We rent survey aircraft to crews who use them hard, and they keep asking for something that lifts more than a camera. I'd like a heavy-payload electric hexacopter, about 100 a year. It's rated for 10 kg of payload, and take-off mass stops at 24.9 kg so that we stay in the under-25 class. At that mass it should hover on 2.3 kW and fly for 0.9 hours. Give each rotor 81 N at full throttle, roughly twice hover. Our chargers are for 44.4 V packs. Our racks and storm covers fix the wheelbase, motor to opposite motor, at 1,690 mm.

It travels in a van. It has to come apart by hand, with no piece over 1.2 m and the propellers left on. A tired crew must not be able to put it together wrong. They also change batteries and payload in the field without tools. Expect rain and dust (IP54) and landings at 1 m/s. A battery that dies in the air mustn't bring the aircraft down. Connections that wear should be replaceable in our workshop.

The usual payload is our laser scanner: 4.5 kg, 330 long, 110 wide and 160 high. Its flat top mount is 114 x 54, with four M4 holes on 72 x 42, centred 3.5 behind the mount's centre. An M8 four-pin socket sits 15 ahead of the mount's centre, 42 to its left and 18 below its face. It takes 18 to 52 V and 70 W. Keep it 100 mm off the ground, and keep rotor shake out of the data. The aircraft should also sense obstacles ahead, behind and on both sides, know its height, fix its position to centimetres and talk to the ground by radio.

The designer's answer:

**What the brief fixes**

At 24.9 kg the weight is 244 N, or 40.7 N a rotor in hover. Full throttle is 81 N. On a side arm that thrust acts 580 mm outside the joint, so the joint carries 81 x 580 = 47 N·m. The other hard cases are one side at full thrust alone, and a landing at 1 m/s with the payload aboard.

**1. The largest rotor that the wheelbase allows**

Neighbouring motors stand 845 mm apart. With rotors that lean in by 4°, 810 mm propellers leave about 32 mm between tips. The next inch of diameter would leave about 7 mm, too little for arms that flex.

Six discs of 810 mm cover 3.09 m², so ideal hover power is 244^1.5 / √(2 x 1.225 x 3.09) = 1.4 kW. That leaves 60 % overall efficiency to meet 2.3 kW.

I expect hover at 1.6 N·m and 1,900 rpm. Thrust and torque both rise with speed squared, so twice the thrust needs 3.2 N·m at 2,690 rpm. A flat 100 rpm/V motor gives 2.0 N·m continuously and 3.3 N·m at peak, up to 2,750 rpm, without gears. Peak current is 3.3 / 0.095 = 35 A, against a 60 A controller. Two 6802 bearings carry each rotor.

**2. Arms that pull out**

Folding arms lose. A side arm reaches about 640 mm from its joint to the end of its pod, but the joint stands only 481 mm above the floor, so it can't hang down. Folded sideways, it meets the next arm.

Each arm therefore slides out once two toggle latches are open. With its propeller turned in line, the longest piece is about 1.05 m.

- A 30 mm spigot, 60 mm long, carries the load. Its thin wall is bored to 27 mm and sees 47,000 / 899 = 52 MPa nominal. I estimate 210 MPa locally in the root radius, still to be tested.
- A key enters 14 mm from home, a code pin at 12 mm, and the contacts meet at 7.5 mm. Each station has its own code angle, so an arm enters only its own socket.
- The plug is held by a spring pin and the receptacle by two screws, because both wear.

**3. One tube for both side arms, short tubes for the diagonals**

Two separate side tubes would pass their moments through blocks and plates. One 32 mm cross tube lets opposite arms balance each other. At the end of the spigot it carries 81 x 640 = 51.8 N·m on 724 mm³, or 72 MPa.

The four diagonal tubes end in the frame, which must take their bending. High-modulus carbon strips, 14 x 2.8 mm, lie above and under each one. The pair adds 5.5 x 10⁹ N·mm² to the tube's 0.8 x 10⁹. Lugs on two aluminium ring plates take the strips' load, and further strips carry it along the plates.

I estimate the diagonal arms' flap at 36 Hz, over the 32 Hz rotor speed in full-mass hover. The side arms flap at 19 to 20 Hz, under the slowest hover with both packs, 27 Hz. Stiffening them would move them toward hover speed, so they stay as they are.

**4. Moulded arms with carbon where it bends**

Glass-filled nylon alone is some thirty times less stiff than the carbon. Four 6 x 1.5 mm strips lie about 20 mm from a short arm's axis at its root: 230,000 x 36 x 20² = 3.3 x 10⁹ N·mm². The 1.2 mm skin gives the shape, holds the strips apart and hides the cables. An upright split lets each half leave its mould sideways, pod included.

**5. Two packs, either of which can fly it**

One large pack fails the dead-battery case. Two 44.4 V, 24 Ah packs each feed the bus through an ideal diode, with a fuse and plug for the whole 150 A peak. Together they hold 2,131 Wh, which is 0.93 h at 2.3 kW if they are run flat.

They stand in a folded tray under the ring plates. Four turn buttons open the cover above them, and straps and plugs come off by hand.

**6. A payload that floats, then stops**

A rigid mount would pass rotor shake into the scanner. Four gel buffers of 12 N/mm give √(48,000 / 4.5) / 2π = 16 Hz with the scanner and 11 Hz with 10 kg. At the scanner's 30 Hz hover, about 40 % of the once-per-turn shake still passes, and under a tenth of the blade-passing shake.

After 4 mm, rubber snubbers stop the carrier, so a landing doesn't tear the gel. The scanner's shoe slides into a flared dovetail, meets a stop and is locked by a sprung pin. Four sprung contacts connect it at the end of the slide.

**7. Legs that can be changed**

Legs and skids are 20 mm 7075-T6 tube on a 600 mm track. Each leg slides over a peg and is held by two screws, so a bent side comes off with four, plus the clamp screw of the aerial on its rear leg. The shoe's underside stands 276 mm above the floor, so the 160 mm scanner hangs 116 mm clear.

**8. Sensors and leads**

Radars look ahead, behind and to both sides, and a fifth measures height. Two antennas stand on the side stubs for centimetre positioning. The compass sits ahead of the cover, and the radio's aerials hang from the rear legs.

Each arm has two 14 AWG leads behind a 30 A fuse, and a screened signal lead. Coaxial leads pass over the side tubes. Payload and aerial leads leave the belly through glands.

**How the pieces are made at 100 a year**

- Shells and cover: PC-ABS formed over raised tools and routed. Walls lean and corners are rounded so that the sheet draws.
- Arm halves: PA6-GF30 injection moulded, 800 short and 400 long halves a year.
- Stubs, fairings, brackets and cases: PA12 powder printing, which suits thin blends and blind holes in small numbers.
- Ring plates, bulkheads, motor seats, pod lids and tray: laser-cut aluminium; the tray is folded.
- Collars, tubes, receptacle seats and leg sockets: turned; the collars' cups are milled. Socket blocks, rail and shoe: milled.
- Snubbers and skid caps: moulded EPDM.
- Bought: motors, controllers, propellers, packs, latches, contacts, radars, carbon strips, gels, seals and screws.

**Assembly**

1. Thread the side blocks on the cross tube. Dowel all six blocks between the plates before tightening, then bond tubes and strips.
2. Lower the frame into the lower shell and bolt the leg sockets through it into the bulkheads.
3. Put the power board in through the belly hatch.
4. Bond the upper shell, fit the flight computer through the cover's opening, and bond the stubs.
5. Fit the landing gear and payload mount.
6. Close each arm's halves round its motor seat and into its collar. Plug the arms in, rivet the latches and fit the propellers.
7. Fit packs, cover and payload.

For service, the power board leaves through the belly once the payload mount is unbolted, and the front radar, altimeter and compass unscrew from outside.

**Check against the brief**

- **10 kg within 24.9 kg: missed.** The budget for aircraft and packs is 14.9 kg; I estimate 17.8 kg with both packs. That leaves 7.1 kg of payload. On one pack, 10 kg would come to 23.8 kg, but the flight computer must not start on one. Plastic skins and aluminium plates and tubes cost part of this mass, and carbon in their place would narrow the gap. Those parts weigh about 4 kg by my estimate, so carbon can't shed the whole 2.9 kg; the rest must come off packs or payload, as the buyer chooses.
- **0.9 h: missed with any useful reserve.** At 24.9 kg both packs last 0.93 h only if run flat; with a fifth kept back it is 0.8 x 2,131 / 2,300 = 0.74 h. With 10 kg on one pack it would be half an hour at most. The reserve needs 2,300 x 0.9 / 0.8 = 2,588 Wh: would the buyer take packs 1.7 kg heavier, a higher cover to clear them, and 5.4 kg of payload?
- **2.3 kW and 81 N a rotor:** to be tested on a thrust stand.
- **Dead battery:** met in the circuit with two packs, to be tested: hover draws 2,300 / 44.4 = 52 A, and each pack's fuse and plug are for 150 A. With 10 kg on one pack there would be no second, so the flight computer must refuse to start unless both packs report charged. The model has their data lines, but not this rule yet. That holds payload to 7.1 kg for now.
- **44.4 V and 1,690 mm wheelbase:** met.
- **Apart by hand, under 1.2 m:** met, 1.05 m.
- **No wrong assembly:** met for the arms' places; missed for their latches, the battery plugs and the cover. Six code angles keep each arm to its own socket, but nothing senses a latch left open. Each of the twelve needs a switch that closes only when it is hooked and caught, with a contact added to each arm's plug, and the motors must not start before all have. Where a sealed switch fits on the latch, and how its lead reaches the plug, are still to be worked out. A payload shoe turned round strikes its pin, even drawn back. The battery plugs and the cover's outline are drawn the same either way round, so each needs a key.
- **Batteries and payload without tools:** met; buttons, straps, plugs and the payload's pin all work by hand.
- **Replaceable connections:** met for the electrical contacts; missed for the arms' spigots and sockets, which are bonded in. The spigots must be screwed on and the sockets sleeved, which takes a larger tube, still to be worked out.
- **Scanner mount and supply:** met; the holes match, and full 12S packs give 12 x 4.2 = 50.4 V, under the scanner's 52 V. It draws 1.6 A through an M8 plug rated at 4 A. A line fuse sized for the payload connector's 8 A would guard against a short, not against a slow overload of that plug. The line's fuse, not yet rated in the model, must therefore be a slow 2.5 A one, which opens within an hour at 135 %, or 3.4 A.
- **100 mm clearance:** met, about 115 mm with the gel loaded.
- **Rotor shake:** reduced, to be tested on scan data; if it shows there, the gels must be softer or the propellers balanced more finely.
- **IP54:** missed at the motor windings and payload contacts; the rest is to be tested. The arms' joints have seals, but the motor windings are open to air and the pods drain. The windings must be sealed in resin, which the motor's maker has to confirm, and the payload contacts need a seal.
- **Landing at 1 m/s:** to be tested; the legs are meant to spring back from 1.25 m/s.
- **Obstacles, height, position, radio:** fitted, to be tested in flight.
- **Arm vibration:** the diagonal flap has only about 13 % margin at full mass. Rotors pass it in hard manoeuvres and could dwell there with a motor out. Other arm modes are crossed at spool-up. A tap test of the first aircraft comes before flight. So does a stand run at flap speed, with the worst propeller imbalance allowed in service and as long as an emergency landing takes; if an arm fails, its strips must change.

The model below lacks the latch switches, the keys for cover and battery plugs, the sealing of motor windings and payload contacts, the two-pack start rule, the payload fuse's rating, and the replaceable spigots and sockets. I hold its release for these, the stand run, and the buyer's choice between payload and packs.

design.py (build123d, millimetres) builds the pieces and their assembly, and ends with product, the parts list, where each made piece names the folder of its shop programs. Part 1 of 5:

FILE: design.py
import functools
import math

from build123d import *

# A six-rotor survey aircraft. The nose points to -x, its left side to -y.

# ---------------------------------------------------------------- layout
WHEELBASE = 1690
ARM_Z = 481  # the plane of the arm roots
LEAN = 4  # the rotors lean inward
POD_RISE = 32  # from the plane of the roots to the pods' crease
SIDE_JOINT, DIAGONAL_JOINT = 265, 378  # from the centre to the face where an arm plugs in
GLUE = 0.1  # bond line; on the formed shells a paste fills gaps up to 1
EDGE = 0.5  # the usual chamfer
# Name, direction, joint, spin seen from above (1 is anticlockwise), angle at which the blades rest
ARMS = [
    ("front left", 210, DIAGONAL_JOINT, 1, 44),
    ("front right", 150, DIAGONAL_JOINT, -1, -14),
    ("rear left", 330, DIAGONAL_JOINT, 1, 17),
    ("rear right", 30, DIAGONAL_JOINT, -1, -5),
    ("left", 270, SIDE_JOINT, -1, 46),
    ("right", 90, SIDE_JOINT, 1, -51),
]
DIAGONAL = 30  # of the four short arms, from the long axis

# ---------------------------------------------------------------- fasteners
# Screws without a lock nut are locked: by medium thread-locker in all-metal joints, by a dry nylon patch where they pass plastics
PITCH = {3: 0.5, 4: 0.7}
CLEAR = {3: 3.4, 4: 4.5}
BUTTON_HEAD = {3: (5.7, 1.65, 2), 4: (7.6, 2.2, 2.5)}  # ISO 7380: across, high, key
CAP_HEAD = {3: (5.5, 3, 2.5), 4: (7, 4, 3)}  # ISO 4762
SUNK_HEAD = {4: (8.96, 2.48, 2.5)}  # ISO 10642
SHIM = 0.3  # the turn buttons swing this far above the skin, on their detent plates
CLINCH_HOLE = 4.2  # for self-clinching nuts and standoffs M3
BUTTON_CORD, BUTTON_GAP = 1.5, 1.2  # an O-ring 5 x 1.5, squeezed by 20 %, brakes each turn button; the bonded nut seals its hole
LIMITER_D = 8  # steel rings in the belly's skin take the clamp of the leg and payload screws
SPRING_PIN_D, SPRING_PIN_L = 2, 4  # ISO 8752
RIVET_D, RIVET_HOLE = 3, 3.1  # blind rivets
SMALL_INSERT = 4  # a heat-set insert M3 is as long as it is wide

# ---------------------------------------------------------------- fuselage
WALL = 1.2
BELLY_Z, CHIN_Z, WAIST_Z, LIP_Z, BAND_Z, CROWN_Z = 325, 415, 478, 489, 493, 610
NOSE_R, TAIL_R, WIDEST_X = 210, 290, -10
# Outlines in plan: height, nose, tail, half width, radius of the sides and of the corners
BELLY_PLAN = (BELLY_Z - 5, -294, 209, 137, 600, 22)
WAIST_PLAN = (WAIST_Z, -377, 258, 166, 880, 32)
SHOULDER_PLAN = (CROWN_Z, -186, 228, 112, 880, 60)
# The roof's arcs: x, height of the crown, radius across
ROOF = [(-390, 496, 520), (-280, 544, 280), (-170, 581, 200), (-60, 599, 190), (50, 601, 188), (160, 584, 190), (270, 548, 215)]
ROOF_HALF, SHOULDER_R, BAND_BLEND = 172, 7, 2
SKIRT_DRAFT = 0.2  # over the height of the lap between the two shells
LAP = WALL + GLUE + 2 * SKIRT_DRAFT
BELLY_HALF, SPLAY, BELLY_R, CREASE_R = 90, 30, 8, 3  # the chines stand square to the splayed legs
THROAT_X, THROAT_HALF, THROAT_SWEEP, THROAT_DRAFT, THROAT_R = -239, 42, 28, 3, 10  # the wall under the nose
NOTCH_W, NOTCH_L, NOTCH_FROM = 34, 100, 60  # where a socket tube passes the shells, from its joint inward
SPAR_NOTCH_DEEP, SPAR_ARCH_D, SPAR_ARCH_Z = 20, 20, 13.5  # where a diagonal tube's spars pass them, below and above its axis
COAX_Z = 20  # an antenna's lead passes above the side tubes
LEAD_HOLE = 8  # a signal lead passes it with its plug

HATCH_FRONT, HATCH_REAR, HATCH_HALF, HATCH_SIDE_R, HATCH_CORNER_R = -221, 157, 132, 620, 16
HATCH_SINK, HATCH_LEDGE, HATCH_GAP, HATCH_RAMP = 4, 10, 0.6, 55
GASKET_IN, GASKET_W, GASKET_T = 3, 4, 5  # it lifts the cover against the buttons with 42 N: squeezed by 36 % there and by a quarter half way between
# A rim and three bows under the cover keep its arch, so that its sides press on the gasket too
COVER_RIM_IN, COVER_BOWS, COVER_RIB_H, COVER_RIB_T, COVER_FLANGE_W = HATCH_LEDGE + 1, (-80, 0, 80), 27, 1.2, 4
BUTTON_OFF = 11
BUTTONS = [(x, side * y) for x, y in ((HATCH_FRONT - BUTTON_OFF, 80), (HATCH_REAR + BUTTON_OFF, 98)) for side in (-1, 1)]
BUTTON_L, BUTTON_W, BUTTON_T, BUTTON_RIB_H, BUTTON_RIB_W, BUTTON_RIB_FROM = 26, 11, 3.3, 8, 4, 9
# A ball plunger in each button's heel drops into a hole of the plate under it, shut and at a quarter turn either way
DETENT_R, DETENT_HOLE, DETENT_PLATE_D, DETENT_GAP, BUTTON_HEEL, BUTTON_OPEN = 8.5, 1.6, 20, 0.2, (4.8, 12.5), 90
BALL_PLUNGER_D, BALL_PLUNGER_L, BALL_PLUNGER_NOSE, BALL_PLUNGER_S = 4, 9, 2.5, 0.8  # thread, length, ball, stroke
BALL_PLUNGER_SLOT, BALL_PLUNGER_DEEP = 0.6, 0.7
BALL_SINK = (BALL_PLUNGER_NOSE - math.sqrt(BALL_PLUNGER_NOSE**2 - DETENT_HOLE**2)) / 2

TAIL_FRONT, TAIL_HALF, TAIL_CORNER_R, TAIL_TOP, TAIL_TAPER, TAIL_LID_T, TAIL_DECK_Z = 177, 63, 28, 585, 3, 2, 579
TAIL_RADAR, TAIL_RADAR_X, TAIL_RADAR_PITCH = (10, 50, 16), 245, 36
TAIL_LEAD_X, TAIL_WINDOW_X, TAIL_WINDOW = 227, 214, (44, 64)  # the radar passes a window in the deck
PUCK_X, PUCK_Z, PUCK_D, PUCK_H, PUCK_FOOT_D, PUCK_PITCH = -264, 572, 38, 24, 48, 22
RADAR, RADAR_T, RADAR_PITCH = 60, 8, 40
FRONT_RADAR_Z, FRONT_RADAR_PITCH = 362, 48
SIDE_RADAR, SIDE_RADAR_YAW = (-124, 158, 399), 8  # the middle of its face
# The radar fairing's sections, from the face inward: depth, front, rear, bottom, top
FAIRING = [(0, -33, 33, -33, 33), (8, -45, 36, -54, 35), (62, -70, 46, -60, 42)]
FAIRING_RELIEF, FAIRING_BLUNT, FAIRING_WALL = 12, 9, 1.7  # the relief is the slant of its underside above a front leg
FAIRING_LAND = 1  # its underside ends so thick on the chine
ALTIMETER_X, ALTIMETER_D, ALTIMETER_H, ALTIMETER_PITCH = -300, 68, 9, 40
UNIT_SEAT = 5  # under the heads of the screws that hold puck, altimeter and front radar from outside
VENT_X, VENT_Z, VENT = 52, 363, (20, 16, 4)
GLAND_THREAD, GLAND_HOLE, FEEDER_PITCH = 16, 16.3, 4.6
BRASS_GLAND, NYLON_GLAND = (18, 21, 6), (19, 23, 7)  # M16 x 1.5: across flats, high, thread
PAYLOAD_GLAND_X, AERIAL_GLAND_AT, SWITCH_AT, SWITCH_THREAD = -8, (8, 76), (160, -30), 12
# The power board goes in and out through a hatch in the belly
BELLY_HATCH, BELLY_HATCH_R, BELLY_LID, BELLY_LID_T = (136, 118), 8, (164, 146), 1.5
BELLY_SCREWS = [(48, 136), (140, 136), (154, 46)]  # pitches of three sets of four
BELLY_FOAM_W, BELLY_FOAM_T = 4, 1.2  # the rivet nuts' heads stop the lid at a squeeze of a third
RIVET_NUT_D, RIVET_NUT_HEAD, RIVET_NUT_L = 5, (8, 0.8), 11

STUB_W, STUB_H, STUB_WALL, STUB_END, STUB_NECK, STUB_LIP, STUB_LAND = 42, 58, 1.2, 7, 24, 1.1, 4
STUB_SCREW_X, STUB_SCREW_Z = -9, 27.2  # it shuts the port through which the stub's bond is filled, and ends 3 outside the socket tube
STUB_BOSS_Z = 28  # the screw's boss ends within the skin, so that its counterbore lets no rain in
STUB_LUG_D, STUB_LUG_R = 4, 15.3  # a lug in a half-round notch of the tube's mouth clocks the stub
# How far a stub's blend runs out over the fuselage: to its left, upward, to its right, downward
SIDE_BLEND, FRONT_BLEND, REAR_BLEND = (44, 16, 44, 20), (32, 12, 64, 16), (26, 14, 46, 22)
BLEND_RAILS = 36
LIP_RAMP, LIP_ON_BAND = 10, 0.4  # a stub's lip climbs to the skirt's level before its step, and is thicker on the band, so that it stays whole
SIDE_FLAT = 0.31  # of the height: where the upright sides of arms and stubs end
MAST_R, MAST_TOP, MAST_FOOT_D, MAST_TOP_D = 190, 65, 34, 25
ANTENNA_D, ANTENNA_H = 22, 80
SMA_D, SMA_PITCH, SMA_L, JACK_D, JACK_L = 6.35, 0.706, 7, 10, 10  # SMA bulkhead jack, 1/4-36

# ---------------------------------------------------------------- frame
TUBE_D, TUBE_BORE, SOCKET_BORE, SOCKET_DEEP, SOCKET_LEAD_IN = 32, 29, 30, 62, 0.4  # the outside is turned to 32 h8, the socket is 30 H8
SOCKET_CUT = SOCKET_BORE + 0.025  # the socket is not masked: its hard anodising closes it to size, and keeps the spigot from galling
# A receptacle is screwed from the socket's mouth to a ring in the tube; unplugged at the power board, its leads let it come out
RECEPTACLE_D, RECEPTACLE_FLANGE, RECEPTACLE_PITCH, RECEPTACLE_SEAT_L, RECEPTACLE_SEAT_BORE = 17, 2.5, 23, 5, 17.5
SEAL_D, SEAL_DEEP, SEAL_CORD = 36.5, 1.9, 2.5  # O-ring 30 x 2.5, squeezed by 24 %
SOCKET_IN, SOCKET_L = 4, 184  # the tube ends this far behind the joint's face, against the floor of the O-ring's groove
RELIEF_BORE, RELIEF_L = 30, 114  # a diagonal tube is bored out from its inner end, up to the land for the receptacle's seat
CROSS_HOLE_Y, CROSS_HOLE_D = 128, 10  # the side arms' leads leave forward through nylon bushes, on the tube's neutral axis
BLOCK_L, BLOCK_W, BLOCK_H, BLOCK_PITCH, BLOCK_THREAD = 28, 36, 38, (18, 29), 7.5
DOWEL_D, DOWEL_L, DOWEL_PLAY, DOWEL_HOLE_DEEP, GLUE_PORT = 3, 8, 0.02, 7, 2  # in reamed holes of the top plate a dowel sets each block's place, and a diamond pin its direction
DIAMOND_D, DIAMOND_LAND, DIAMOND_RELIEF = 2.99, 0.4, 30  # its head bears on two lands, square to the line between the pins; along that line it takes up 0.09 each way
BLOCK_R = DIAGONAL_JOINT - SOCKET_IN - SOCKET_L + BLOCK_L / 2
SIDE_BLOCK_R = 98
TOP_PLATE_T, LOW_PLATE_T = 2, 1.5
LOW_PLATE_Z = ARM_Z - BLOCK_H / 2 - LOW_PLATE_T
RING_IN, RING_OUT, RING_R = (165, 84), (190, 113), 8  # half sizes of the opening and of the rim
# High-modulus carbon spars carry the short arms' lift into the frame, and keep their flap mode above the rotors' hover speeds
# They are bedded in toughened epoxy paste with a glass scrim, on anodising that is left under them, so that no carbon touches bare metal
TUBE_SPAR = (142, 14, 2.8)  # stock of 3, sanded for bonding; on top of and under each diagonal tube, from its block to the stub's neck
TUBE_SPAR_Z = (TUBE_D + BLOCK_H) / 4  # midway between the tube and a plate
PLATE_LUG_L, PLATE_LUG_W = 24, TUBE_SPAR[1] + 2  # a lug of each plate reaches past the block and laps a spar's root; a port fills that bond
RING_SPAR, RING_SPAR_Y = (370, 8, 2.5), 99.5  # outside each plate's side rails, from corner to corner, between the tray's tabs and the screws
RING_WAIST_X, RING_WAIST_L, RING_WAIST_W, RING_WAIST_R = 85, 98, RING_SPAR[1] + 2, 20  # between the blocks a side rail is waisted to its spar
TRAY_T, TRAY_R, TRAY_Z, TRAY_HALF, TRAY_END, TRAY_WALL_TOP = 1, 1.5, 404, 73, 188, 454
TRAY_TAB_END, TRAY_END_TAB, TRAY_MID_TAB, TRAY_WELL = 95, 26, 48, (52, 122)
TAB_WASHER = (3.2, 9, 0.8)  # ISO 7093 M3: bore, across, thick; it spreads a screw's hold on the tray's thin tab
GROMMET_AT, GROMMET_HOLE, GROMMET_BORE, GROMMET_D, GROMMET_LIP = (153, 52), 12, 8, 16, 2
FLOOR_Z = TRAY_Z + TRAY_T
BULKHEAD_X, BULKHEAD_T, BULKHEAD_WEB, BULKHEAD_TOP, BULKHEAD_CHINE, BULKHEAD_SCREW_Y = 90, 8, 4.5, 70, 45, 64

# ---------------------------------------------------------------- supply and avionics
PACK, PACK_X, PACK_FOOT, PACK_FEET = (114, 140, 120), 83, 5, (82, 88)
PACK_TOP = FLOOR_Z + PACK_FOOT + PACK[2]
PEG_D = 8
SADDLE_L, SADDLE_W, SADDLE_SEAT = 138, 10, 2  # a pack lies on a saddle over its bulkhead; the feet only steady it
PACK_PLUG, PACK_PLUG_X, PACK_LEAD_X, PACK_LEAD_Y = (22, 30, 22), 53, 20, 9
STRAP_X, STRAP_W, STRAP_T = 76, 16, 1
BOARD_T, BOARD_R, BOARD_HOLE = 1.6, 3, 3.2
POWER_BOARD, POWER_HOLES, POWER_DROP = (130, 112), (116, 100), 25
POWER_Z = FLOOR_Z - POWER_DROP  # its upper face, with the packs' terminals; all other parts hang below
PACK_TERMINAL_YS = (11, -3, 24)  # plus, minus and the pack's data plug
# An arm's outlet on the power board: the middle of its XT60 socket, of its fuse and of its signal socket
SIDE_OUTLET, DIAGONAL_OUTLET, XT60_PITCH = ((0, 50.5), (0, 42), (-12.5, 46.5)), ((48, 46.5), (39.3, 46.5), (32, 46.5)), 7.2
FRONT_PLUGS = {"flight A": -30, "flight B": -15, "receiver": -2.5, "front radar": 7.5, "altimeter": 17.5, "throttles": 29.5}  # y along the board's front edge
REAR_PLUGS = {"tail radar": 16, "radio": 0, "switch": -16}
SIDE_PLUG_X, PAYLOAD_PLUG_X, PLUG_HIGH = -22, 18, 2.5
TERMINAL_HOLE, XT60_HOLE = 4.3, 4.5
PLUG_PEG_HOLE, PLUG_PEG_PITCH, PLUG_PEG_IN = 3, 4.7, 4.9  # Micro-Fit 3.0 header, four ways
MODULE, MODULE_X, MODULE_SCREW_X, MODULE_PITCH = (36, 64, 16), 166, 153, 50
# The flight computer stands on the top plate's front rail, under the cover
FLIGHT_X, FLIGHT_BOARD, FLIGHT_HOLES, FLIGHT_CASE_H, FLIGHT_BOARD_Z, CASE_WALL = -181, (62, 48), (52, 40), 16, 4, 1.5
FLIGHT_PLUGS, FLIGHT_MOUTH, SERVICE_PLUG_X = (9, -9), 14.5, -13
# With its steel base it weighs 100 g, and rides on four gels of 0.35 N/mm at 19 Hz upright and 7 Hz sideways; the blades pass at 55 Hz and more
DAMPER_D, DAMPER_H, DAMPER_THREAD, FLIGHT_BASE_T, FLIGHT_BASE_WINDOW = 12, 13, 4.5, 5, (44, 42)
DAMPER_Z = ARM_Z + BLOCK_H / 2 + TOP_PLATE_T
FLIGHT_Z = DAMPER_Z + DAMPER_H + FLIGHT_BASE_T
FLIGHT_AT = Location((FLIGHT_X, 0, FLIGHT_Z), (0, 0, -90))

# ---------------------------------------------------------------- arms
COLLAR_L, COLLAR_FACE, COLLAR_RIVET_X = 35, 4, 22  # a cup in one piece with the spigot; the arm is bonded and riveted into it
SPIGOT_D, SPIGOT_L, SPIGOT_LEAD_IN, SPIGOT_ROOT_R = SOCKET_BORE - 0.04, 60, 0.7, 0.8  # 30 f7
SPIGOT_BORE, SPIGOT_ROOT_BORE, SPIGOT_BORE_L = 27, 22, 54  # a thick ring at the root stiffens the cup's floor
# The key enters its slot 14 from home, the code pin its hole at 12, and the contacts meet at 7.5
KEY_D, KEY_L, KEY_R, KEY_PRESS, KEY_FLARE = 4, 18, 22, 0.03, 1.5
# Each stub has a hole for the code pin of its own arm only: degrees from the top
CODE_D, CODE_L, CODE_PLAY, CODES = 3, 16, 0.6, {"front left": 24, "front right": -24, "rear left": -48, "rear right": 48, "left": 140, "right": -140}
PLUG_L, PLUG_FLANGE, PLUG_PIN_L, PLUG_GAP, PLUG_KEY_IN = 13, 1, 9, 1.5, 7  # a spring pin holds the plug; punched inward, it frees it
CORES = [(4, 0), (-4, 0), (0, 5)]  # where plus, minus and the signal lead lie in an arm
# Toggle latch, from the joint's face and the collar's side: shut, the link's pivot lies 14 deg past centre
LEVER_PIVOT, LINK_PIVOT, LATCH_L, LATCH_W, LATCH_H, LATCH_T = (5, 4.2), (9.5, 3.7), 33, 11, 7.2, 0.8
LATCH_RIVETS, LEVER_OPEN, LINK_OPEN = (13.5, 28), 120, 140
LINK_W, LINK_WIRE, LINK_TRAVEL = 15, 1.8, 1  # the link's pin rides in a slot, on a spring in the lever that pulls with 180 N
CATCH_X, CATCH_WINDOW, CATCH_D, CATCH_TRAVEL = 22, 6.5, 5.5, 1.1  # the safety catch overlaps the lever by 0.6
STUD_X, STUD_SHOULDER = -16, 4
PIN_D, PIN_HEAD_D, PIN_HEAD_H, PIN_THREAD_L, INSERT_L = 5, 9, 3, 5, 5
# Arm sections: distance from the centre, width, bottom, top
ARM_ROOT, ARM_TIP = (39, -27, 27), (800, 24, 8, 42)
SHORT_ARM = [(DIAGONAL_JOINT + COLLAR_L, *ARM_ROOT), (505, 37, -24, 28), (603, 33, -15, 31), (702, 28, -4, 37), ARM_TIP]
LONG_ARM = [(SIDE_JOINT + COLLAR_L, *ARM_ROOT), (420, 38, -26, 27), (547, 34, -19, 30), (673, 29, -7, 35), ARM_TIP]
NECK = [(770, 23, 7, 39), (803, 40, 2, 47)]
ARM_WALL, ARM_RIDGE_WALL = 1.2, 1.8
SPAR_W, SPAR_T = 6, 1.5  # four pultruded strips, bonded under the sloping faces from the collar's floor to the neck, carry the bending; a short arm's are high-modulus
SPAR_PLACES = [(up, side) for side in (-1, 1) for up in (1, -1)]  # in the right half, then the left: upper and lower
END_WALL, END_WALL_DRAFT, END_WALL_HOLE = 1.4, 1, 25  # it keeps the arm's shape in the collar
END_GAP = 0.8  # a bond line on the collar's floor, which takes the gate's scar of 0.5 at most
NECK_R, CORNER_R, RIB_ROOT_R = 1.5, 0.7, 0.5  # where the neck meets the pod; within, between walls and at the seat's ribs
SEAM_LIP, SEAM_LIP_T = 1.5, 0.8  # along both ridges a lip of the right half lies in a rebate of the left
ARM_DRAIN = 2.5  # rain that passes the motor leaves at the arm's lowest point
POD_R, POD_TOP_R, POD_FOOT_R, POD_TOP, POD_FOOT, POD_MOUTH_R, POD_WALL = 58, 50, 48, 40, -30, 42, 1.3
ROOM_PAST = 6  # the room in an arm runs so far past its three openings
SEAT_Z, SEAT_T, SEAT_D, SEAT_GRIP_R, SEAT_HUB_D, SEAT_SPOKE, SEAT_RIM_R = 25, 3, 101.6, 47, 50, 8, 46.5
SEAT_EYE, SEAT_LUG_W, SEAT_LUG_R = 28, 5, 48.5  # a lug in each half's groove clocks the seat
MOTOR_Z = SEAT_Z + SEAT_T
POD_X = WHEELBASE / 2 + MOTOR_Z * math.sin(math.radians(LEAN))
POD_AT = Location((POD_X, 0, POD_RISE), (0, -LEAN, 0))  # in an arm's frame
LID_D, LID_T, LID_POST_Y, LID_POST_D, DRAIN_X = 88, 0.8, 39, 5, -37
LID_SLOT_AT, LID_SLOT, LID_VENT_AT, LID_VENT_D = (35.5, 8.5), (13, 6.5), (19, 26), 12  # air passes through the pod's outer side
CONTROLLER, CONTROLLER_PITCH = (60, 34, 15), 44

# Motor: a flat outrunner, from its base upward
BELL_D, BELL_FOOT, BELL_TOP, MOTOR_H, MOTOR_PCD, MOTOR_BASE_D = 98, 13, 31, 34, 40, 64
STATOR_D, STATOR_BORE, STATOR_Z, STATOR_H, TEETH, BEARING_TUBE_D = 90, 62, 18, 7, 36, 27
BELL_WALL, MOTOR_WEB, SHAFT_BORE = 0.8, 1.5, 12
BEARING, BEARING_ZS = (15, 24, 5), (5, 21)  # 6802
PHASE_X, PHASE_PITCH = 28, 5
# Propeller sections: radius, leading edge, trailing edge, blade angle, thickness, height
BLADE = [(14, 13, -13, 0, 11, 6), (50, 17, -15, 14, 9, 6), (90, 20, -35, 22, 7, 5), (130, 22, -52, 19, 6, 5), (190, 22, -47, 14, 5, 5), (270, 19, -35, 10, 4, 5), (350, 14, -22, 7, 3, 5), (385, 8, -17, 7, 2, 4), (405, -9, -15, 6, 1, 4)]
HUB_D, HUB_H, HUB_PCD, HUB_PILOT, CLAMP_D, CLAMP_T = 44, 12, 23, 10, 36, 3

# ---------------------------------------------------------------- landing gear
LEG_D, LEG_WALL, SKID_WALL = 20, 1, 0.8
TRACK, SKID_L, CAP_D, CAP_L, CAP_END = 600, 640, 26, 50, 4
SKID_Z = CAP_D / 2
LEG_REACH = (TRACK / 2 - BELLY_HALF) * math.sin(math.radians(SPLAY)) + (BELLY_Z - SKID_Z) * math.cos(math.radians(SPLAY))  # skid to chine
LEG_FROM, LEG_SCREWS = 12, (8, 22)
FLANGE_D, FLANGE_T, FLANGE_PITCH, PEG_L, PEG_BORE, PEG_LEAD_IN = 39, 4, 30, 36, 11, 1
LEG_L = round(LEG_REACH - FLANGE_T - LEG_FROM)
TEE_L, TEE_H, TEE_D, TEE_LIP_D = 64, 38, 24, 22.4
BRACKET_AT, BRACKET_D, BRACKET_H, BRACKET_REACH, BRACKET_EAR, BRACKET_SLIT = 280, 27, 24, 23, 16, 1.5
WHIP_L, STUBBY_L, WHIP_BEND = 198, 40, 20

# ---------------------------------------------------------------- payload
POST_Y, POST_D, POST_L = 65, 10, 47
# Four gel buffers of 12 N/mm carry 10 kg at 11 Hz, sunk by 2, and the scanner at 16 Hz; the rotors turn at 27 Hz and more
BAR_T, BAR_W, BUFFER_X, BUFFER_D, BUFFER_H, BUFFER_PLATE, BUFFER_STUD = 3, 14, 63, 20, 20, 1, 12
BAR_Z = BELLY_Z - POST_L - BAR_T
# The carrier's eyes go round the posts: after 4 downward or sideways they meet rubber snubbers, which take a landing past the gel and the bars
SNUBBER_D, SNUBBER_NECK_D, SNUBBER_L, SNUBBER_GAP, SNUBBER_GRIP, EYE_D = 27, 12, 28, 4, 0.3, 29
CARRIER_Z, CARRIER_T, CARRIER_HALF, CARRIER_WEB = BAR_Z + BAR_T + BUFFER_H, 6, (55, 17), 5
CARRIER_ARM_ROOT, CARRIER_ARM_W, CARRIER_LINK_W = (36, 6), (22, 9), 13  # an arm's width at its root and at its eye
RAIL_X, RAIL, RAIL_HOLES, RAIL_LUG_W, RAIL_WINDOW = 10, (100, 38, 16), (70, 16), 18, (54, 18)
DOVETAIL_MOUTH, DOVETAIL_DEEP, DOVETAIL_ANGLE, DOVETAIL_PLAY = 18, 11, 60, 0.2
FLARE_L, FLARE_ANGLE = 8, 14  # the groove opens by 2 a side at its mouth
NOSE_HALF, NOSE_RAMP, NOSE_LEAD_IN = 7.5, 20, 1  # the tongue's nose lifts the plunger
# The shoe is the payload's half of the quick release: screwed to the scanner's pylon, it carries the tongue and the contact block
PYLON, SHOE_T, SHOE_GAP, SHOE_WAIST, SHOE_HOLES, SHOE_POCKET = (114, 54), 4, 2, 32, (72, 42), (72, 8)
CONTACT_Z, CONTACT_PITCH, CONTACT_GAP, CONTACT_SCREW_Y, CONTACT_SCREW_Z, CONTACT_SEAT, CONTACT_THREAD = 2.5, 3.5, 0.5, 4, -2.5, 4, 6
SHOE_PLUG_AT, SHOE_PLUG_THREAD, SHOE_PLUG_BOOT = (-5, -42), 7, 17  # M8 x 1
STOP_X, STOP_D, STOP_L = -45, 4, 10  # a dowel in the groove's roof stops the slide
RAIL_Z = CARRIER_Z - RAIL[2]
PLUNGER_Y, PLUNGER_Z, PLUNGER_THREAD_L, PLUNGER_TRAVEL = 27, 6.8, 15, 4  # index plunger M8 x 1
PLUNGER_SLOT, PLUNGER_BITE = 4.6, 3.8  # its pin of 4 drops into an upright slot
DOCK, DOCK_PITCH = (16, 34, 16), 24
SCANNER_X, SCANNER_HALF, SCANNER_Z = (-126, -44, 112, 120), 55, (118, 247, 258)  # nose, step, plate, back; bottom, head, top
NAVIGATOR, CAMERA = (84, 110, 42), (36, 50, 34)

LOW = (Align.CENTER, Align.CENTER, Align.MIN)
HIGH = (Align.CENTER, Align.CENTER, Align.MAX)
SIDES = (-1, 1)


def sin(degrees):
    return math.sin(math.radians(degrees))


def cos(degrees):
    return math.cos(math.radians(degrees))


def tan(degrees):
    return math.tan(math.radians(degrees))


def corners(long, wide):
    return [(x * long / 2, y * wide / 2) for x in SIDES for y in SIDES]


def circle_of(pcd, count=4, start=45):
    return [(pcd / 2 * cos(start + 360 * k / count), pcd / 2 * sin(start + 360 * k / count)) for k in range(count)]


def facing(point, normal, x_dir=None):
    return Plane(point, x_dir=x_dir, z_dir=normal).location


def turned(*profile):
    """A solid of revolution about z from points (radius, z)."""
    with BuildPart() as solid:
        with BuildSketch(Plane.XZ):
            Polygon(*profile, align=None)
        revolve()
    return solid.part


def tapped(d, depth):
    """A blind tapped hole from z = 0 downward, with the drill's run past the thread."""
    core = (d - PITCH[d]) / 2
    return turned((0, 0), (0, -depth - 3 * PITCH[d]), (core, -depth - 2 * PITCH[d]), (core, -depth), (d / 2, -depth), (d / 2, 0))


def even(rows, count):
    """Rows at even steps, on curves that pass through the given ones and never overshoot them."""
    steps = [math.hypot(b[0] - a[0], max(abs(v - u) for u, v in zip(a[1:], b[1:]))) for a, b in zip(rows, rows[1:])]
    rates = [[(v - u) / h for u, v in zip(a, b)] for a, b, h in zip(rows, rows[1:], steps)]
    slopes = [rates[0], *([2 * p * q / (p + q) if p * q > 0 else 0 for p, q in zip(a, b)] for a, b in zip(rates, rates[1:])), rates[-1]]
    out = []
    for i in range(count):
        s, k = i * sum(steps) / (count - 1), 0
        while k < len(steps) - 1 and s > steps[k]:
            s, k = s - steps[k], k + 1
        t, h = s / steps[k], steps[k]
        out.append([(1 + 2 * t) * (1 - t) ** 2 * a + t * (1 - t) ** 2 * h * p + t * t * (3 - 2 * t) * b + t * t * (t - 1) * h * q for a, b, p, q in zip(rows[k], rows[k + 1], slopes[k], slopes[k + 1])])
    return out


# ================================================================ where things stand
def on_arm(azimuth, out=0):
    """An arm's frame: x outward, from a point so far out on the plane of the roots."""
    return Location((0, 0, ARM_Z), (0, 0, azimuth)) * Pos(out, 0, 0)


def on_leg(x, side, up=0):
    """A leg's frame: z up the leg from the skid, -y outward."""
    return Pos(x, side * TRACK / 2, SKID_Z) * Rot(0, 0, 90 + 90 * side) * Rot(-SPLAY, 0, 0) * Pos(0, 0, up)


def on_skin(body, start, way):
    """Where a ray from outside meets a body: z along the face's normal, x as near the long axis as it can lie."""
    point, normal = body.find_intersection_points(Axis(start, way))[0]
    return facing(point, normal, Vector(1, 0, 0) - normal * normal.X)


def on_flank(side, x):
    """A latch's seat in a joint's frame: z out of the arm's side, x outward along the arm."""
    return facing((x, side * STUB_W / 2, 0), (0, side, 0), (1, 0, 0))


def code_at(name):
    """Where an arm's code pin stands on the joint's face: y and z."""
    return KEY_R * sin(CODES[name]), KEY_R * cos(CODES[name])


def side_radar_at(side):
    """The face of a side radar: z outward."""
    x, y, z = SIDE_RADAR
    return facing((x, side * y, z), (-sin(SIDE_RADAR_YAW), side * cos(SIDE_RADAR_YAW), 0), (-side * cos(SIDE_RADAR_YAW), -sin(SIDE_RADAR_YAW), 0))


def button_seats():
    return [on_skin(roof(), (x, y, CROWN_Z), (0, 0, -1)) * Rot(0, 0, 180 * (x > 0)) for x, y in BUTTONS]


def vent_seats():
    return [on_skin(tub(), (x * VENT_X, side * TRACK, VENT_Z), (0, -side, 0)) for x in SIDES for side in SIDES]


LEGS = [(x * BULKHEAD_X, side) for x in SIDES for side in SIDES]
POSTS = corners(2 * BULKHEAD_X, 2 * POST_Y)
BLOCKS = [on_arm(azimuth, BLOCK_R if joint == DIAGONAL_JOINT else SIDE_BLOCK_R) for _, azimuth, joint, *_ in ARMS]
BLOCK_SCREWS = [tuple((block * Pos(x, y)).position)[:2] for block in BLOCKS for x, y in corners(*BLOCK_PITCH)]
BLOCK_DOWELS = [block * Pos(0, side * BLOCK_PITCH[1] / 2, BLOCK_H / 2) for block in BLOCKS for side in SIDES]
TRAY_SCREWS = [(x, y) for x, y in BLOCK_SCREWS if abs(y) < TRAY_TAB_END - 3]
FRONT_RADAR_AT = facing((THROAT_X + (CHIN_Z - FRONT_RADAR_Z) * tan(THROAT_DRAFT), 0, FRONT_RADAR_Z), (-cos(THROAT_DRAFT), 0, -sin(THROAT_DRAFT)), (0, -1, 0))
ALTIMETER_AT = Location((ALTIMETER_X, 0, CHIN_Z), (180, 0, 0))
ALTIMETER_HOLES = circle_of(ALTIMETER_PITCH, 3, 60)
PAYLOAD_GLAND_AT = on_leg(PAYLOAD_GLAND_X, -1, LEG_REACH) * Rot(180, 0, 0)
AERIAL_GLAND = Location((*AERIAL_GLAND_AT, BELLY_Z), (180, 0, 0))
SWITCH = Location((*SWITCH_AT, BELLY_Z), (180, 0, 0))
BELLY_NUTS = [Location((x, y, BELLY_Z), (180, 0, 0)) for pitches in BELLY_SCREWS for x, y in corners(*pitches)]
FRONT_RADAR_HOLES = corners(FRONT_RADAR_PITCH, FRONT_RADAR_PITCH)
FRONT_RADAR_NUTS = [FRONT_RADAR_AT * Pos(x, y) for x, y in FRONT_RADAR_HOLES]
ALTIMETER_NUTS = [ALTIMETER_AT * Pos(x, y) for x, y in ALTIMETER_HOLES]
LIMITERS = [on_leg(x, side, LEG_REACH) * Pos(0, y * FLANGE_PITCH / 2) * Rot(180, 0, 0) for x, side in LEGS for y in SIDES] + [Location((x, y, BELLY_Z), (180, 0, 0)) for x, y in POSTS]
DAMPERS = [tuple((FLIGHT_AT * Pos(x, y)).position)[:2] for x, y in corners(*FLIGHT_HOLES)]
SIDE_RADAR_SCREWS = [(side * RADAR_PITCH / 2, RADAR_PITCH / 2) for side in SIDES]  # a driver reaches them from the battery bay
MODULE_SCREWS = corners(2 * MODULE_SCREW_X, MODULE_PITCH)


def belly_holes():
    """The lower shell's holes: a frame on the outer face with z outward, and the diameter."""
    holes = [(at, LIMITER_D + 2 * GLUE) for at in LIMITERS]
    holes += [(at, LEAD_HOLE) for at in (FRONT_RADAR_AT, ALTIMETER_AT, *vent_seats())]
    holes += [(on_skin(tub(), at.position, -at.z_axis.direction), LEAD_HOLE + 2) for at in map(side_radar_at, SIDES)]
    holes += [(on_skin(tub(), (at * Pos(x, y)).position, -at.z_axis.direction), LEAD_HOLE) for at in map(side_radar_at, SIDES) for x, y in SIDE_RADAR_SCREWS]
    holes += [(at, RIVET_NUT_D) for at in BELLY_NUTS + ALTIMETER_NUTS + FRONT_RADAR_NUTS]
    return holes + [(PAYLOAD_GLAND_AT, GLAND_HOLE), (AERIAL_GLAND, GLAND_HOLE), (SWITCH, SWITCH_THREAD + 0.2)]


def roof_holes():
    return [(at, PIN_D + 0.2) for at in button_seats()] + [(on_skin(roof(), (x, 0, CROWN_Z), (0, 0, -1)), LEAD_HOLE + 2) for x in (PUCK_X, TAIL_LEAD_X)]


# ================================================================ the skin
def plan(z, nose, tail, half, side_r, corner_r, inset=0.0):
    """The fuselage's outline at one height: four arcs with rounded corners."""
    with BuildSketch(Plane.XY.offset(z)) as outline:
        with Locations((nose + NOSE_R, 0)):
            Circle(NOSE_R - inset)
            Rectangle(WHEELBASE, WHEELBASE, align=(Align.MIN, Align.CENTER))
        with BuildSketch(mode=Mode.INTERSECT):
            with Locations(Location((tail - TAIL_R, 0), 180)):
                Circle(TAIL_R - inset)
                Rectangle(WHEELBASE, WHEELBASE, align=(Align.MIN, Align.CENTER))
        for side in SIDES:
            with Locations((WIDEST_X, side * (side_r - half))):
                Circle(side_r - inset, mode=Mode.INTERSECT)
        fillet([v for v in outline.vertices() if abs(v.Y) > corner_r], corner_r - inset)
    return outline.sketch


def throat(inset):
    """The room under the nose."""
    wide = WAIST_PLAN[3]
    with BuildPart() as room:
        for z in (BELLY_Z - 20, CHIN_Z + inset):
            with BuildSketch(Plane.XY.offset(z)) as level:
                x = THROAT_X + inset + (CHIN_Z - z) * tan(THROAT_DRAFT)
                swept = x + (wide - THROAT_HALF) * tan(THROAT_SWEEP)
                Polygon((x - wide, wide), (x - wide, -wide), (swept, -wide), (x, -THROAT_HALF), (x, THROAT_HALF), (swept, wide), align=None)
                fillet([v for v in level.vertices() if abs(v.Y) < wide - 1], 4 * THROAT_R - inset)
        loft(ruled=True)
        fillet([e for e in room.faces().sort_by(Axis.Z)[-1].edges() if abs(e.center().Y) < wide - 1 and e.center().X > THROAT_X - 1], THROAT_R + inset)
    return room.part


def creases(part):
    """The edges at which two faces meet at an angle."""
    normals = {}
    for face in part.faces():
        for edge in face.edges():
            normals.setdefault(edge, []).append(face.normal_at(edge.position_at(0.5)))
    return [edge for edge, pair in normals.items() if pair[0].get_angle(pair[-1]) > 5]


@functools.cache
def tub(inset=0.0, top=LIP_Z):
    """The lower fuselage as a solid, inset from its outer face."""
    with BuildPart() as body:
        loft([plan(*BELLY_PLAN, inset), plan(*WAIST_PLAN, inset + LAP), plan(top, *WAIST_PLAN[1:], inset + LAP - SKIRT_DRAFT * (top - WAIST_Z) / (LIP_Z - WAIST_Z))], ruled=True)
        half, out = BELLY_HALF - inset * tan(SPLAY / 2), TRACK / 2
        with BuildSketch(Plane.YZ) as belly:
            with Locations((0, BELLY_Z + inset)):
                Polygon((-half, 0), (half, 0), (half + out, out * tan(SPLAY)), (half + out, out), (-half - out, out), (-half - out, out * tan(SPLAY)), align=None)
            fillet(belly.vertices().group_by(Axis.Y)[0], BELLY_R - inset)
        extrude(amount=WHEELBASE / 2, both=True, mode=Mode.INTERSECT)
        add(throat(inset), mode=Mode.SUBTRACT)
        fillet([edge for edge in creases(body.part) if edge.center().Z < CHIN_Z + THROAT_R], CREASE_R - inset)
    return body.part


@functools.cache
def roof(inset=0.0):
    """All that lies under the domed roof."""
    with BuildPart() as under:
        for x, crown, radius in ROOF:
            top = crown - inset * math.hypot(1, x / 700)
            eave = top - (radius - inset) + math.sqrt((radius - inset) ** 2 - ROOF_HALF**2)
            with BuildSketch(Plane.YZ.offset(x)):
                with BuildLine():
                    ThreePointArc((-ROOF_HALF, eave), (0, top), (ROOF_HALF, eave))
                    Polyline((ROOF_HALF, eave), (ROOF_HALF, CHIN_Z), (-ROOF_HALF, CHIN_Z), (-ROOF_HALF, eave))
                make_face()
        loft()
    return under.part


def band(z, inset):
    """The outline of the waist band at one height."""
    return z, *WAIST_PLAN[1:], inset + SKIRT_DRAFT * (z - WAIST_Z) / (LIP_Z - WAIST_Z)


def slope(inset):
    """The outlines at the band's upper edge, at the end of its rounding, and at the crown's level."""
    knee, shoulder = band(BAND_Z - inset / 3, inset), (*SHOULDER_PLAN, 1.3 * inset)
    above = [a + (b - a) * BAND_BLEND / (CROWN_Z - BAND_Z) for a, b in zip(knee, shoulder)]
    return knee, *((z, nose + share * inset, *rest) for (z, nose, *rest), share in ((above, 0.4), (shoulder, 0.75)))  # an even wall on the shallow nose


@functools.cache
def back(inset=0.0, bottom=WAIST_Z):
    """The upper fuselage as a solid, inset from its outer face."""
    knee, above, shoulder = slope(inset)
    skirt = [band(bottom + k * (knee[0] - BAND_BLEND - bottom) / 2, inset) for k in range(3)]
    rounding = [skirt[-1], [(a + 2 * b + c) / 4 for a, b, c in zip(skirt[-1], knee, above)], above]
    with BuildPart() as body:
        for levels in (skirt, rounding, (above, shoulder)):
            loft([plan(*level) for level in levels])
        add(roof(inset), mode=Mode.INTERSECT)
        fillet(body.faces().sort_by(Axis.Z)[-1].edges(), SHOULDER_R - inset)
    return body.part


@functools.cache
def flanks():
    """The fuselage's side walls with a bond line round them: what the stub fairings are trimmed to."""
    levels = [(*BELLY_PLAN, -GLUE), (WAIST_Z - 2 * GLUE, *WAIST_PLAN[1:], LAP - GLUE), band(WAIST_Z - GLUE, -GLUE), *slope(-GLUE)]
    with BuildPart() as walls:
        loft([plan(*level) for level in levels], ruled=True)
    return walls.part


def hatch(grow=0.0):
    """The cover's outline in plan."""
    with BuildSketch(Plane.XY.offset(BAND_Z)) as outline:
        with Locations(((HATCH_FRONT + HATCH_REAR) / 2, 0)):
            Rectangle(HATCH_REAR - HATCH_FRONT + 2 * grow, 4 * HATCH_HALF)
        for side in SIDES:
            with Locations((0, side * (HATCH_SIDE_R - HATCH_HALF))):
                Circle(HATCH_SIDE_R + grow, mode=Mode.INTERSECT)
        fillet(outline.vertices(), HATCH_CORNER_R + grow)
    return outline.sketch


def recess(inset=0.0):
    """The hollow in the roof that takes the cover; a ramp leads down to its ledge, as a formed sheet needs."""

    def on_ramp(edge, t, up):
        point, normal = roof(WALL).find_intersection_points(Axis(edge.position_at(t) + (0, 0, CROWN_Z), (0, 0, -1)))[0]
        out = edge.tangent_at(t).cross(normal).normalized()
        out *= math.copysign(1, out.X * point.X + out.Y * point.Y)
        return point + (normal * sin(HATCH_RAMP) + out * cos(HATCH_RAMP)) * up + (out * sin(HATCH_RAMP) - normal * cos(HATCH_RAMP)) * inset

    foot, brim = (Wire([Edge.make_spline([on_ramp(edge, k / 8, up) for k in range(9)]) for edge in hatch(HATCH_GAP).edges()]) for up in (-2 * HATCH_SINK, HATCH_SINK))
    skins = [Shell.make_loft(wires) for wires in ([Vertex(0, 0, CHIN_Z), foot], [foot, brim], [brim, Vertex(0, 0, 2 * CROWN_Z)])]
    with BuildPart() as hollow:
        add(Solid(Shell([face for skin in skins for face in skin.faces()])))
        add(roof(HATCH_SINK + inset), mode=Mode.SUBTRACT)
    return hollow.part


def sunk_back(inset=0.0, bottom=WAIST_Z):
    """The upper fuselage with its recess, rounded at the ramp's brim and foot."""
    with BuildPart() as body:
        add(back(inset, bottom))
        add(recess(inset), mode=Mode.SUBTRACT)
        ledge = next(face for face in body.faces().sort_by(SortBy.AREA, reverse=True) if face.bounding_box().min.Z > BAND_Z + 30)
        fillet(ledge.edges(), CREASE_R - WALL + inset)
        fillet([edge for edge in creases(body.part) if edge.center().Z > BAND_Z + 30], CREASE_R - inset)
    return body.part


NOTCHES = [on_arm(azimuth, joint - NOTCH_FROM) for _, azimuth, joint, *_ in ARMS]

NOTCH_DEEP = {DIAGONAL_JOINT: SPAR_NOTCH_DEEP, SIDE_JOINT: NOTCH_W / 2}


def tube_arches():
    """The upper shell's openings over the socket tubes: a frame with z outward, and the diameter."""
    arches = [(NOTCHES, 0, NOTCH_W), (NOTCHES[:4], SPAR_ARCH_Z, SPAR_ARCH_D), (NOTCHES[4:], COAX_Z, LEAD_HOLE)]
    return [(at * Pos(0, 0, z) * Plane.YZ.location, d) for places, z, d in arches for at in places]


def drills(holes, deep, above=0.0):
    return [Solid.make_cylinder(d / 2, deep + above, Plane(at).offset(-deep)) for at, d in holes]


def make_lower_shell():
    with BuildPart() as shell:
        add(tub())
        add(tub(WALL, LIP_Z + 2), mode=Mode.SUBTRACT)
        with Locations(*[at * Pos(0, 0, -NOTCH_DEEP[joint]) for at, (_, _, joint, *_) in zip(NOTCHES, ARMS)]):
            Box(NOTCH_L, NOTCH_W, NOTCH_W, align=(Align.MAX, Align.CENTER, Align.MIN), mode=Mode.SUBTRACT)
        add(drills(belly_holes(), 3 * WALL, WALL), mode=Mode.SUBTRACT)
        extrude(Pos(0, 0, BELLY_Z) * belly_hatch(), 2 * WALL, both=True, mode=Mode.SUBTRACT)
    return shell.part


def belly_hatch(grow=0.0):
    with BuildSketch() as opening:
        RectangleRounded(BELLY_HATCH[0] + 2 * grow, BELLY_HATCH[1] + 2 * grow, BELLY_HATCH_R + grow)
    return opening.sketch


def belly_lid_outline():
    with BuildSketch() as lid:
        RectangleRounded(*BELLY_LID, BELLY_HATCH_R)
        with Locations(AERIAL_GLAND_AT):
            Circle(NYLON_GLAND[0] / 2 + 2.5, mode=Mode.SUBTRACT)
        for pitches in BELLY_SCREWS:
            with Locations(*corners(*pitches)):
                Circle(CLEAR[3] / 2, mode=Mode.SUBTRACT)
    return lid.sketch


def make_belly_lid():
    with BuildPart() as lid:
        extrude(belly_lid_outline(), BELLY_LID_T)
    return lid.part


def make_belly_gasket():
    with BuildPart() as gasket:
        extrude(belly_hatch(EDGE + BELLY_FOAM_W) - belly_hatch(EDGE), -BELLY_FOAM_T)
    return gasket.part


def make_upper_shell():
    with BuildPart() as shell:
        add(sunk_back())
        add(sunk_back(WALL, WAIST_Z - 2), mode=Mode.SUBTRACT)
        extrude(hatch(-HATCH_LEDGE), CROWN_Z - BAND_Z, mode=Mode.SUBTRACT)
        add(drills(tube_arches(), NOTCH_L), mode=Mode.SUBTRACT)
        add(drills(roof_holes(), 3 * WALL, WALL), mode=Mode.SUBTRACT)
    return shell.part


def make_cover():
    with BuildPart() as cover:
        extrude(hatch(), CROWN_Z - BAND_Z)
        add(roof(), mode=Mode.INTERSECT)
        add(roof(WALL), mode=Mode.SUBTRACT)
    return cover.part


def make_cover_frame():
    """Ribs that hang into the hatch, each under a flange that is bonded to the cover."""

    def ribs(wide):
        with BuildSketch(Plane.XY.offset(BAND_Z)) as layout:
            flat = Pos(0, 0, -BAND_Z)
            add(flat * hatch(-COVER_RIM_IN))
            add(flat * hatch(-COVER_RIM_IN - wide), mode=Mode.SUBTRACT)
            with Locations(*[(x, 0) for x in COVER_BOWS]):
                Rectangle(wide, 2 * HATCH_HALF)
            add(flat * hatch(-COVER_RIM_IN), mode=Mode.INTERSECT)
        return layout.sketch

    webs, flanges, under = ribs(COVER_RIB_T), ribs(COVER_FLANGE_W), roof(WALL + GLUE)
    with BuildPart() as frame:
        extrude(flanges, CROWN_Z - BAND_Z)
        add(roof(WALL + GLUE + COVER_RIB_T), mode=Mode.SUBTRACT)
        extrude(webs, CROWN_Z - BAND_Z)
        add(under, mode=Mode.INTERSECT)
        add(Pos(0, 0, -COVER_RIB_H) * under, mode=Mode.SUBTRACT)
    return frame.part


def make_cover_gasket():
    """At its free thickness, midway between ledge and cover."""
    middle = (WALL + HATCH_SINK) / 2
    with BuildPart() as gasket:
        extrude(hatch(-GASKET_IN) - hatch(-GASKET_IN - GASKET_W), CROWN_Z - BAND_Z)
        add(roof(middle - GASKET_T / 2), mode=Mode.INTERSECT)
        add(roof(middle + GASKET_T / 2), mode=Mode.SUBTRACT)
    return gasket.part


def button_outlines():
    """The plate, the rib that a finger turns it by, and the heel that holds the ball plunger."""
    near, far = BUTTON_HEEL
    with BuildSketch() as plate:
        with Locations(((BUTTON_L - far) / 2, 0)):
            SlotOverall(BUTTON_L + far, BUTTON_W)
    with BuildSketch() as rib:
        SlotCenterPoint(((BUTTON_RIB_FROM + BUTTON_L - BUTTON_RIB_W) / 2, 0), (BUTTON_RIB_FROM, 0), BUTTON_RIB_W)
    with BuildSketch() as heel:
        with Locations((-(near + far) / 2, 0)):
            Circle((far - near) / 2)
    return plate.sketch, rib.sketch, heel.sketch


def make_turn_button():
    plate, rib, heel = button_outlines()
    with BuildPart() as button:
        extrude(plate, BUTTON_T)
        extrude(rib + heel, BUTTON_RIB_H)
        Hole(PIN_D / 2 + 0.1)
        with Locations((-DETENT_R, 0)):
            Hole(4 / 2)  # M4
    return button.part


def detent_outline():
    with BuildSketch() as plate:
        Circle(DETENT_PLATE_D / 2)
        Circle(PIN_D / 2 + 0.1, mode=Mode.SUBTRACT)
        with PolarLocations(DETENT_R, 360 // BUTTON_OPEN):
            Circle(DETENT_HOLE / 2, mode=Mode.SUBTRACT)
    return plate.sketch


def make_detent_plate():
    with BuildPart() as plate:
        extrude(detent_outline(), SHIM)
    return plate.part


def tail_outline(z, inset):
    inset += TAIL_TAPER * (z - BAND_Z) / (TAIL_TOP - BAND_Z)
    with BuildSketch(Plane.XY.offset(z)) as outline:
        with Locations((TAIL_FRONT + inset, 0)):
            Rectangle(TAIL_R, 2 * (TAIL_HALF - inset), align=(Align.MIN, Align.CENTER))
        with Locations(Location((WAIST_PLAN[2] - TAIL_R, 0), 180)):
            Circle(TAIL_R - inset, mode=Mode.INTERSECT)
        fillet(outline.vertices(), TAIL_CORNER_R - inset)
    return outline.sketch


def make_tail_block():
    with BuildPart() as block:
        loft([tail_outline(BAND_Z + 5, 0), tail_outline(TAIL_TOP, 0)])
        loft([tail_outline(BAND_Z, WALL), tail_outline(TAIL_DECK_Z - WALL, WALL)], mode=Mode.SUBTRACT)
        extrude(tail_outline(TAIL_TOP, WALL), -TAIL_LID_T, mode=Mode.SUBTRACT)  # rebate for the lid
        extrude(tail_outline(TAIL_TOP, 3 * WALL), TAIL_DECK_Z - TAIL_TOP, mode=Mode.SUBTRACT)
        with Locations(*[(TAIL_RADAR_X, side * TAIL_RADAR_PITCH / 2, TAIL_DECK_Z) for side in SIDES]):
            Hole(CLEAR[3] / 2, 2 * WALL)
        with BuildSketch(Plane.XY.offset(TAIL_DECK_Z)):
            with Locations((TAIL_WINDOW_X, 0)):
                RectangleRounded(*TAIL_WINDOW, 6)
        extrude(amount=-2 * WALL, mode=Mode.SUBTRACT)
        add(back(-GLUE), mode=Mode.SUBTRACT)
    return block.part


def tail_lid_outline():
    return tail_outline(TAIL_TOP, WALL + 0.3).moved(Pos(-TAIL_FRONT, 0, -TAIL_TOP))


def make_tail_lid():
    with BuildPart() as lid:
        extrude(tail_lid_outline(), TAIL_LID_T)
    return lid.part


def make_puck_foot():
    deep, top, foot = 36, PUCK_D / 2, PUCK_FOOT_D / 2
    with BuildPart() as base:
        add(turned((0, 0), (0, -2), (top - 2, -2), (foot - 2, -deep), (foot, -deep), (top, 0)))
        Hole(LEAD_HOLE / 2, 4)
        with Locations(*[(0, side * PUCK_PITCH / 2) for side in SIDES]):  # closed bosses for the inserts
            Cylinder(SMALL_INSERT, 2 * SMALL_INSERT, align=HIGH)
            Hole(SMALL_INSERT / 2, SMALL_INSERT + 2)
        add(Pos(-PUCK_X, 0, -PUCK_Z) * roof(-GLUE), mode=Mode.SUBTRACT)
    return base.part


def leg_room(inset):
    """What the front left leg and its screws need under the chine."""
    ahead = FLANGE_D / 2 + 2 + inset / 2
    with BuildPart() as room:
        with BuildSketch(Plane.XZ):
            Polygon((-ahead, inset), (RADAR, inset), (RADAR, -RADAR), (-ahead - 2 * RADAR, -RADAR), align=None)
        extrude(amount=RADAR, both=True)
        with Locations((-ahead, -FAIRING_BLUNT * (inset == 0), 0)):  # no feather edge on the chine
            Box(RADAR + ahead, RADAR, 2 * WALL, align=Align.MIN)
    return on_leg(-BULKHEAD_X, -1, LEG_REACH) * Location((0, -FLANGE_D / 2, 0.4), (FAIRING_RELIEF, 0, 0)) * room.part


def radar_bulge(inset):
    with BuildPart() as bulge:
        for deep, x0, x1, y0, y1 in FAIRING:
            with BuildSketch(Plane.XY.offset(-deep - inset)):
                with Locations(((x0 + x1) / 2, (y0 + y1) / 2)):
                    RectangleRounded(x1 - x0 - 2 * inset, y1 - y0 - 2 * inset, 5 - inset)
        loft(ruled=True)
        add(side_radar_at(-1).inverse() * leg_room(inset), mode=Mode.SUBTRACT)
    return bulge.part


def feather_edges():
    """What would run out to nothing where a fairing's underside meets the chine."""
    at, outward, near = side_radar_at(-1), Vector(0, -sin(SPLAY), -cos(SPLAY)), tub(-GLUE - FAIRING_LAND)
    undersides = [face for face in (at * radar_bulge(0)).faces() if FAIRING_RELIEF + 1 < face.normal_at().get_angle(outward) < SPLAY]
    return [at.inverse() * Pos(outward) * Solid.extrude((face & near).face(), -outward * (2 + FAIRING_LAND)) for face in undersides]


@functools.cache
def make_left_radar_fairing():
    """Built on the radar's face, z outward and y up."""
    with BuildPart() as fairing:
        add(radar_bulge(0))
        add(radar_bulge(FAIRING_WALL), mode=Mode.SUBTRACT)
        with BuildSketch():  # the radar's pocket
            RectangleRounded(RADAR + 4, RADAR + 4, 4.5)
        extrude(amount=-RADAR_T - WALL)
        with BuildSketch():
            RectangleRounded(RADAR + 0.6, RADAR + 0.6, 3.3)
        extrude(amount=-RADAR_T, mode=Mode.SUBTRACT)
        Hole(LEAD_HOLE / 2, 2 * RADAR_T)
        with Locations(*SIDE_RADAR_SCREWS):
            Hole(CLEAR[3] / 2, 2 * RADAR_T)
        add(side_radar_at(-1).inverse() * tub(-GLUE), mode=Mode.SUBTRACT)
        add(feather_edges(), mode=Mode.SUBTRACT)
    return fairing.part


def mirrored(part, plane):
    with BuildPart() as other:
        add(mirror(part, plane, mode=Mode.PRIVATE))
    return other.part


def make_right_radar_fairing():
    return mirrored(make_left_radar_fairing(), Plane.YZ)


def hexagon(x, y0, y1, z0, z1):
    """The section of arms and stubs across x: upright sides, a ridge above and below, round corners."""
    half, mid, small = (z1 - z0) / 2, (z0 + z1) / 2, min(y1 - y0, z1 - z0)
    side, ridge_r, corner_r = SIDE_FLAT * 2 * half, small / 3, small / 4.5
    apex = half
    for _ in range(4):  # the rounded ridge stands at the full height
        apex = half + ridge_r * (math.hypot(1, 2 * (apex - side) / (y1 - y0)) - 1)
    points = [(0, mid - apex), (y1, mid - side), (y1, mid + side), (0, mid + apex), (y0, mid + side), (y0, mid - side)]
    with BuildLine(Plane.YZ.offset(x)) as outline:
        FilletPolyline(*points, radius=[ridge_r, corner_r, corner_r] * 2, close=True)
    return Face(outline.wire())


def section(x, wide, z0, z1, inset=0.0):
    return hexagon(x, inset - wide / 2, wide / 2 - inset, z0 + inset, z1 - inset)


def lip_lift(z):
    """What a stub's lip gains at a height: below the skirt's step, and over the waist band."""
    below = WAIST_Z - ARM_Z - z
    beside = max(0, below, z + ARM_Z - BAND_Z)
    return LAP * min(1, max(0, 2 - below / LIP_RAMP)) * (below > GLUE) + LIP_ON_BAND * max(0, 1 - beside / LIP_RAMP)
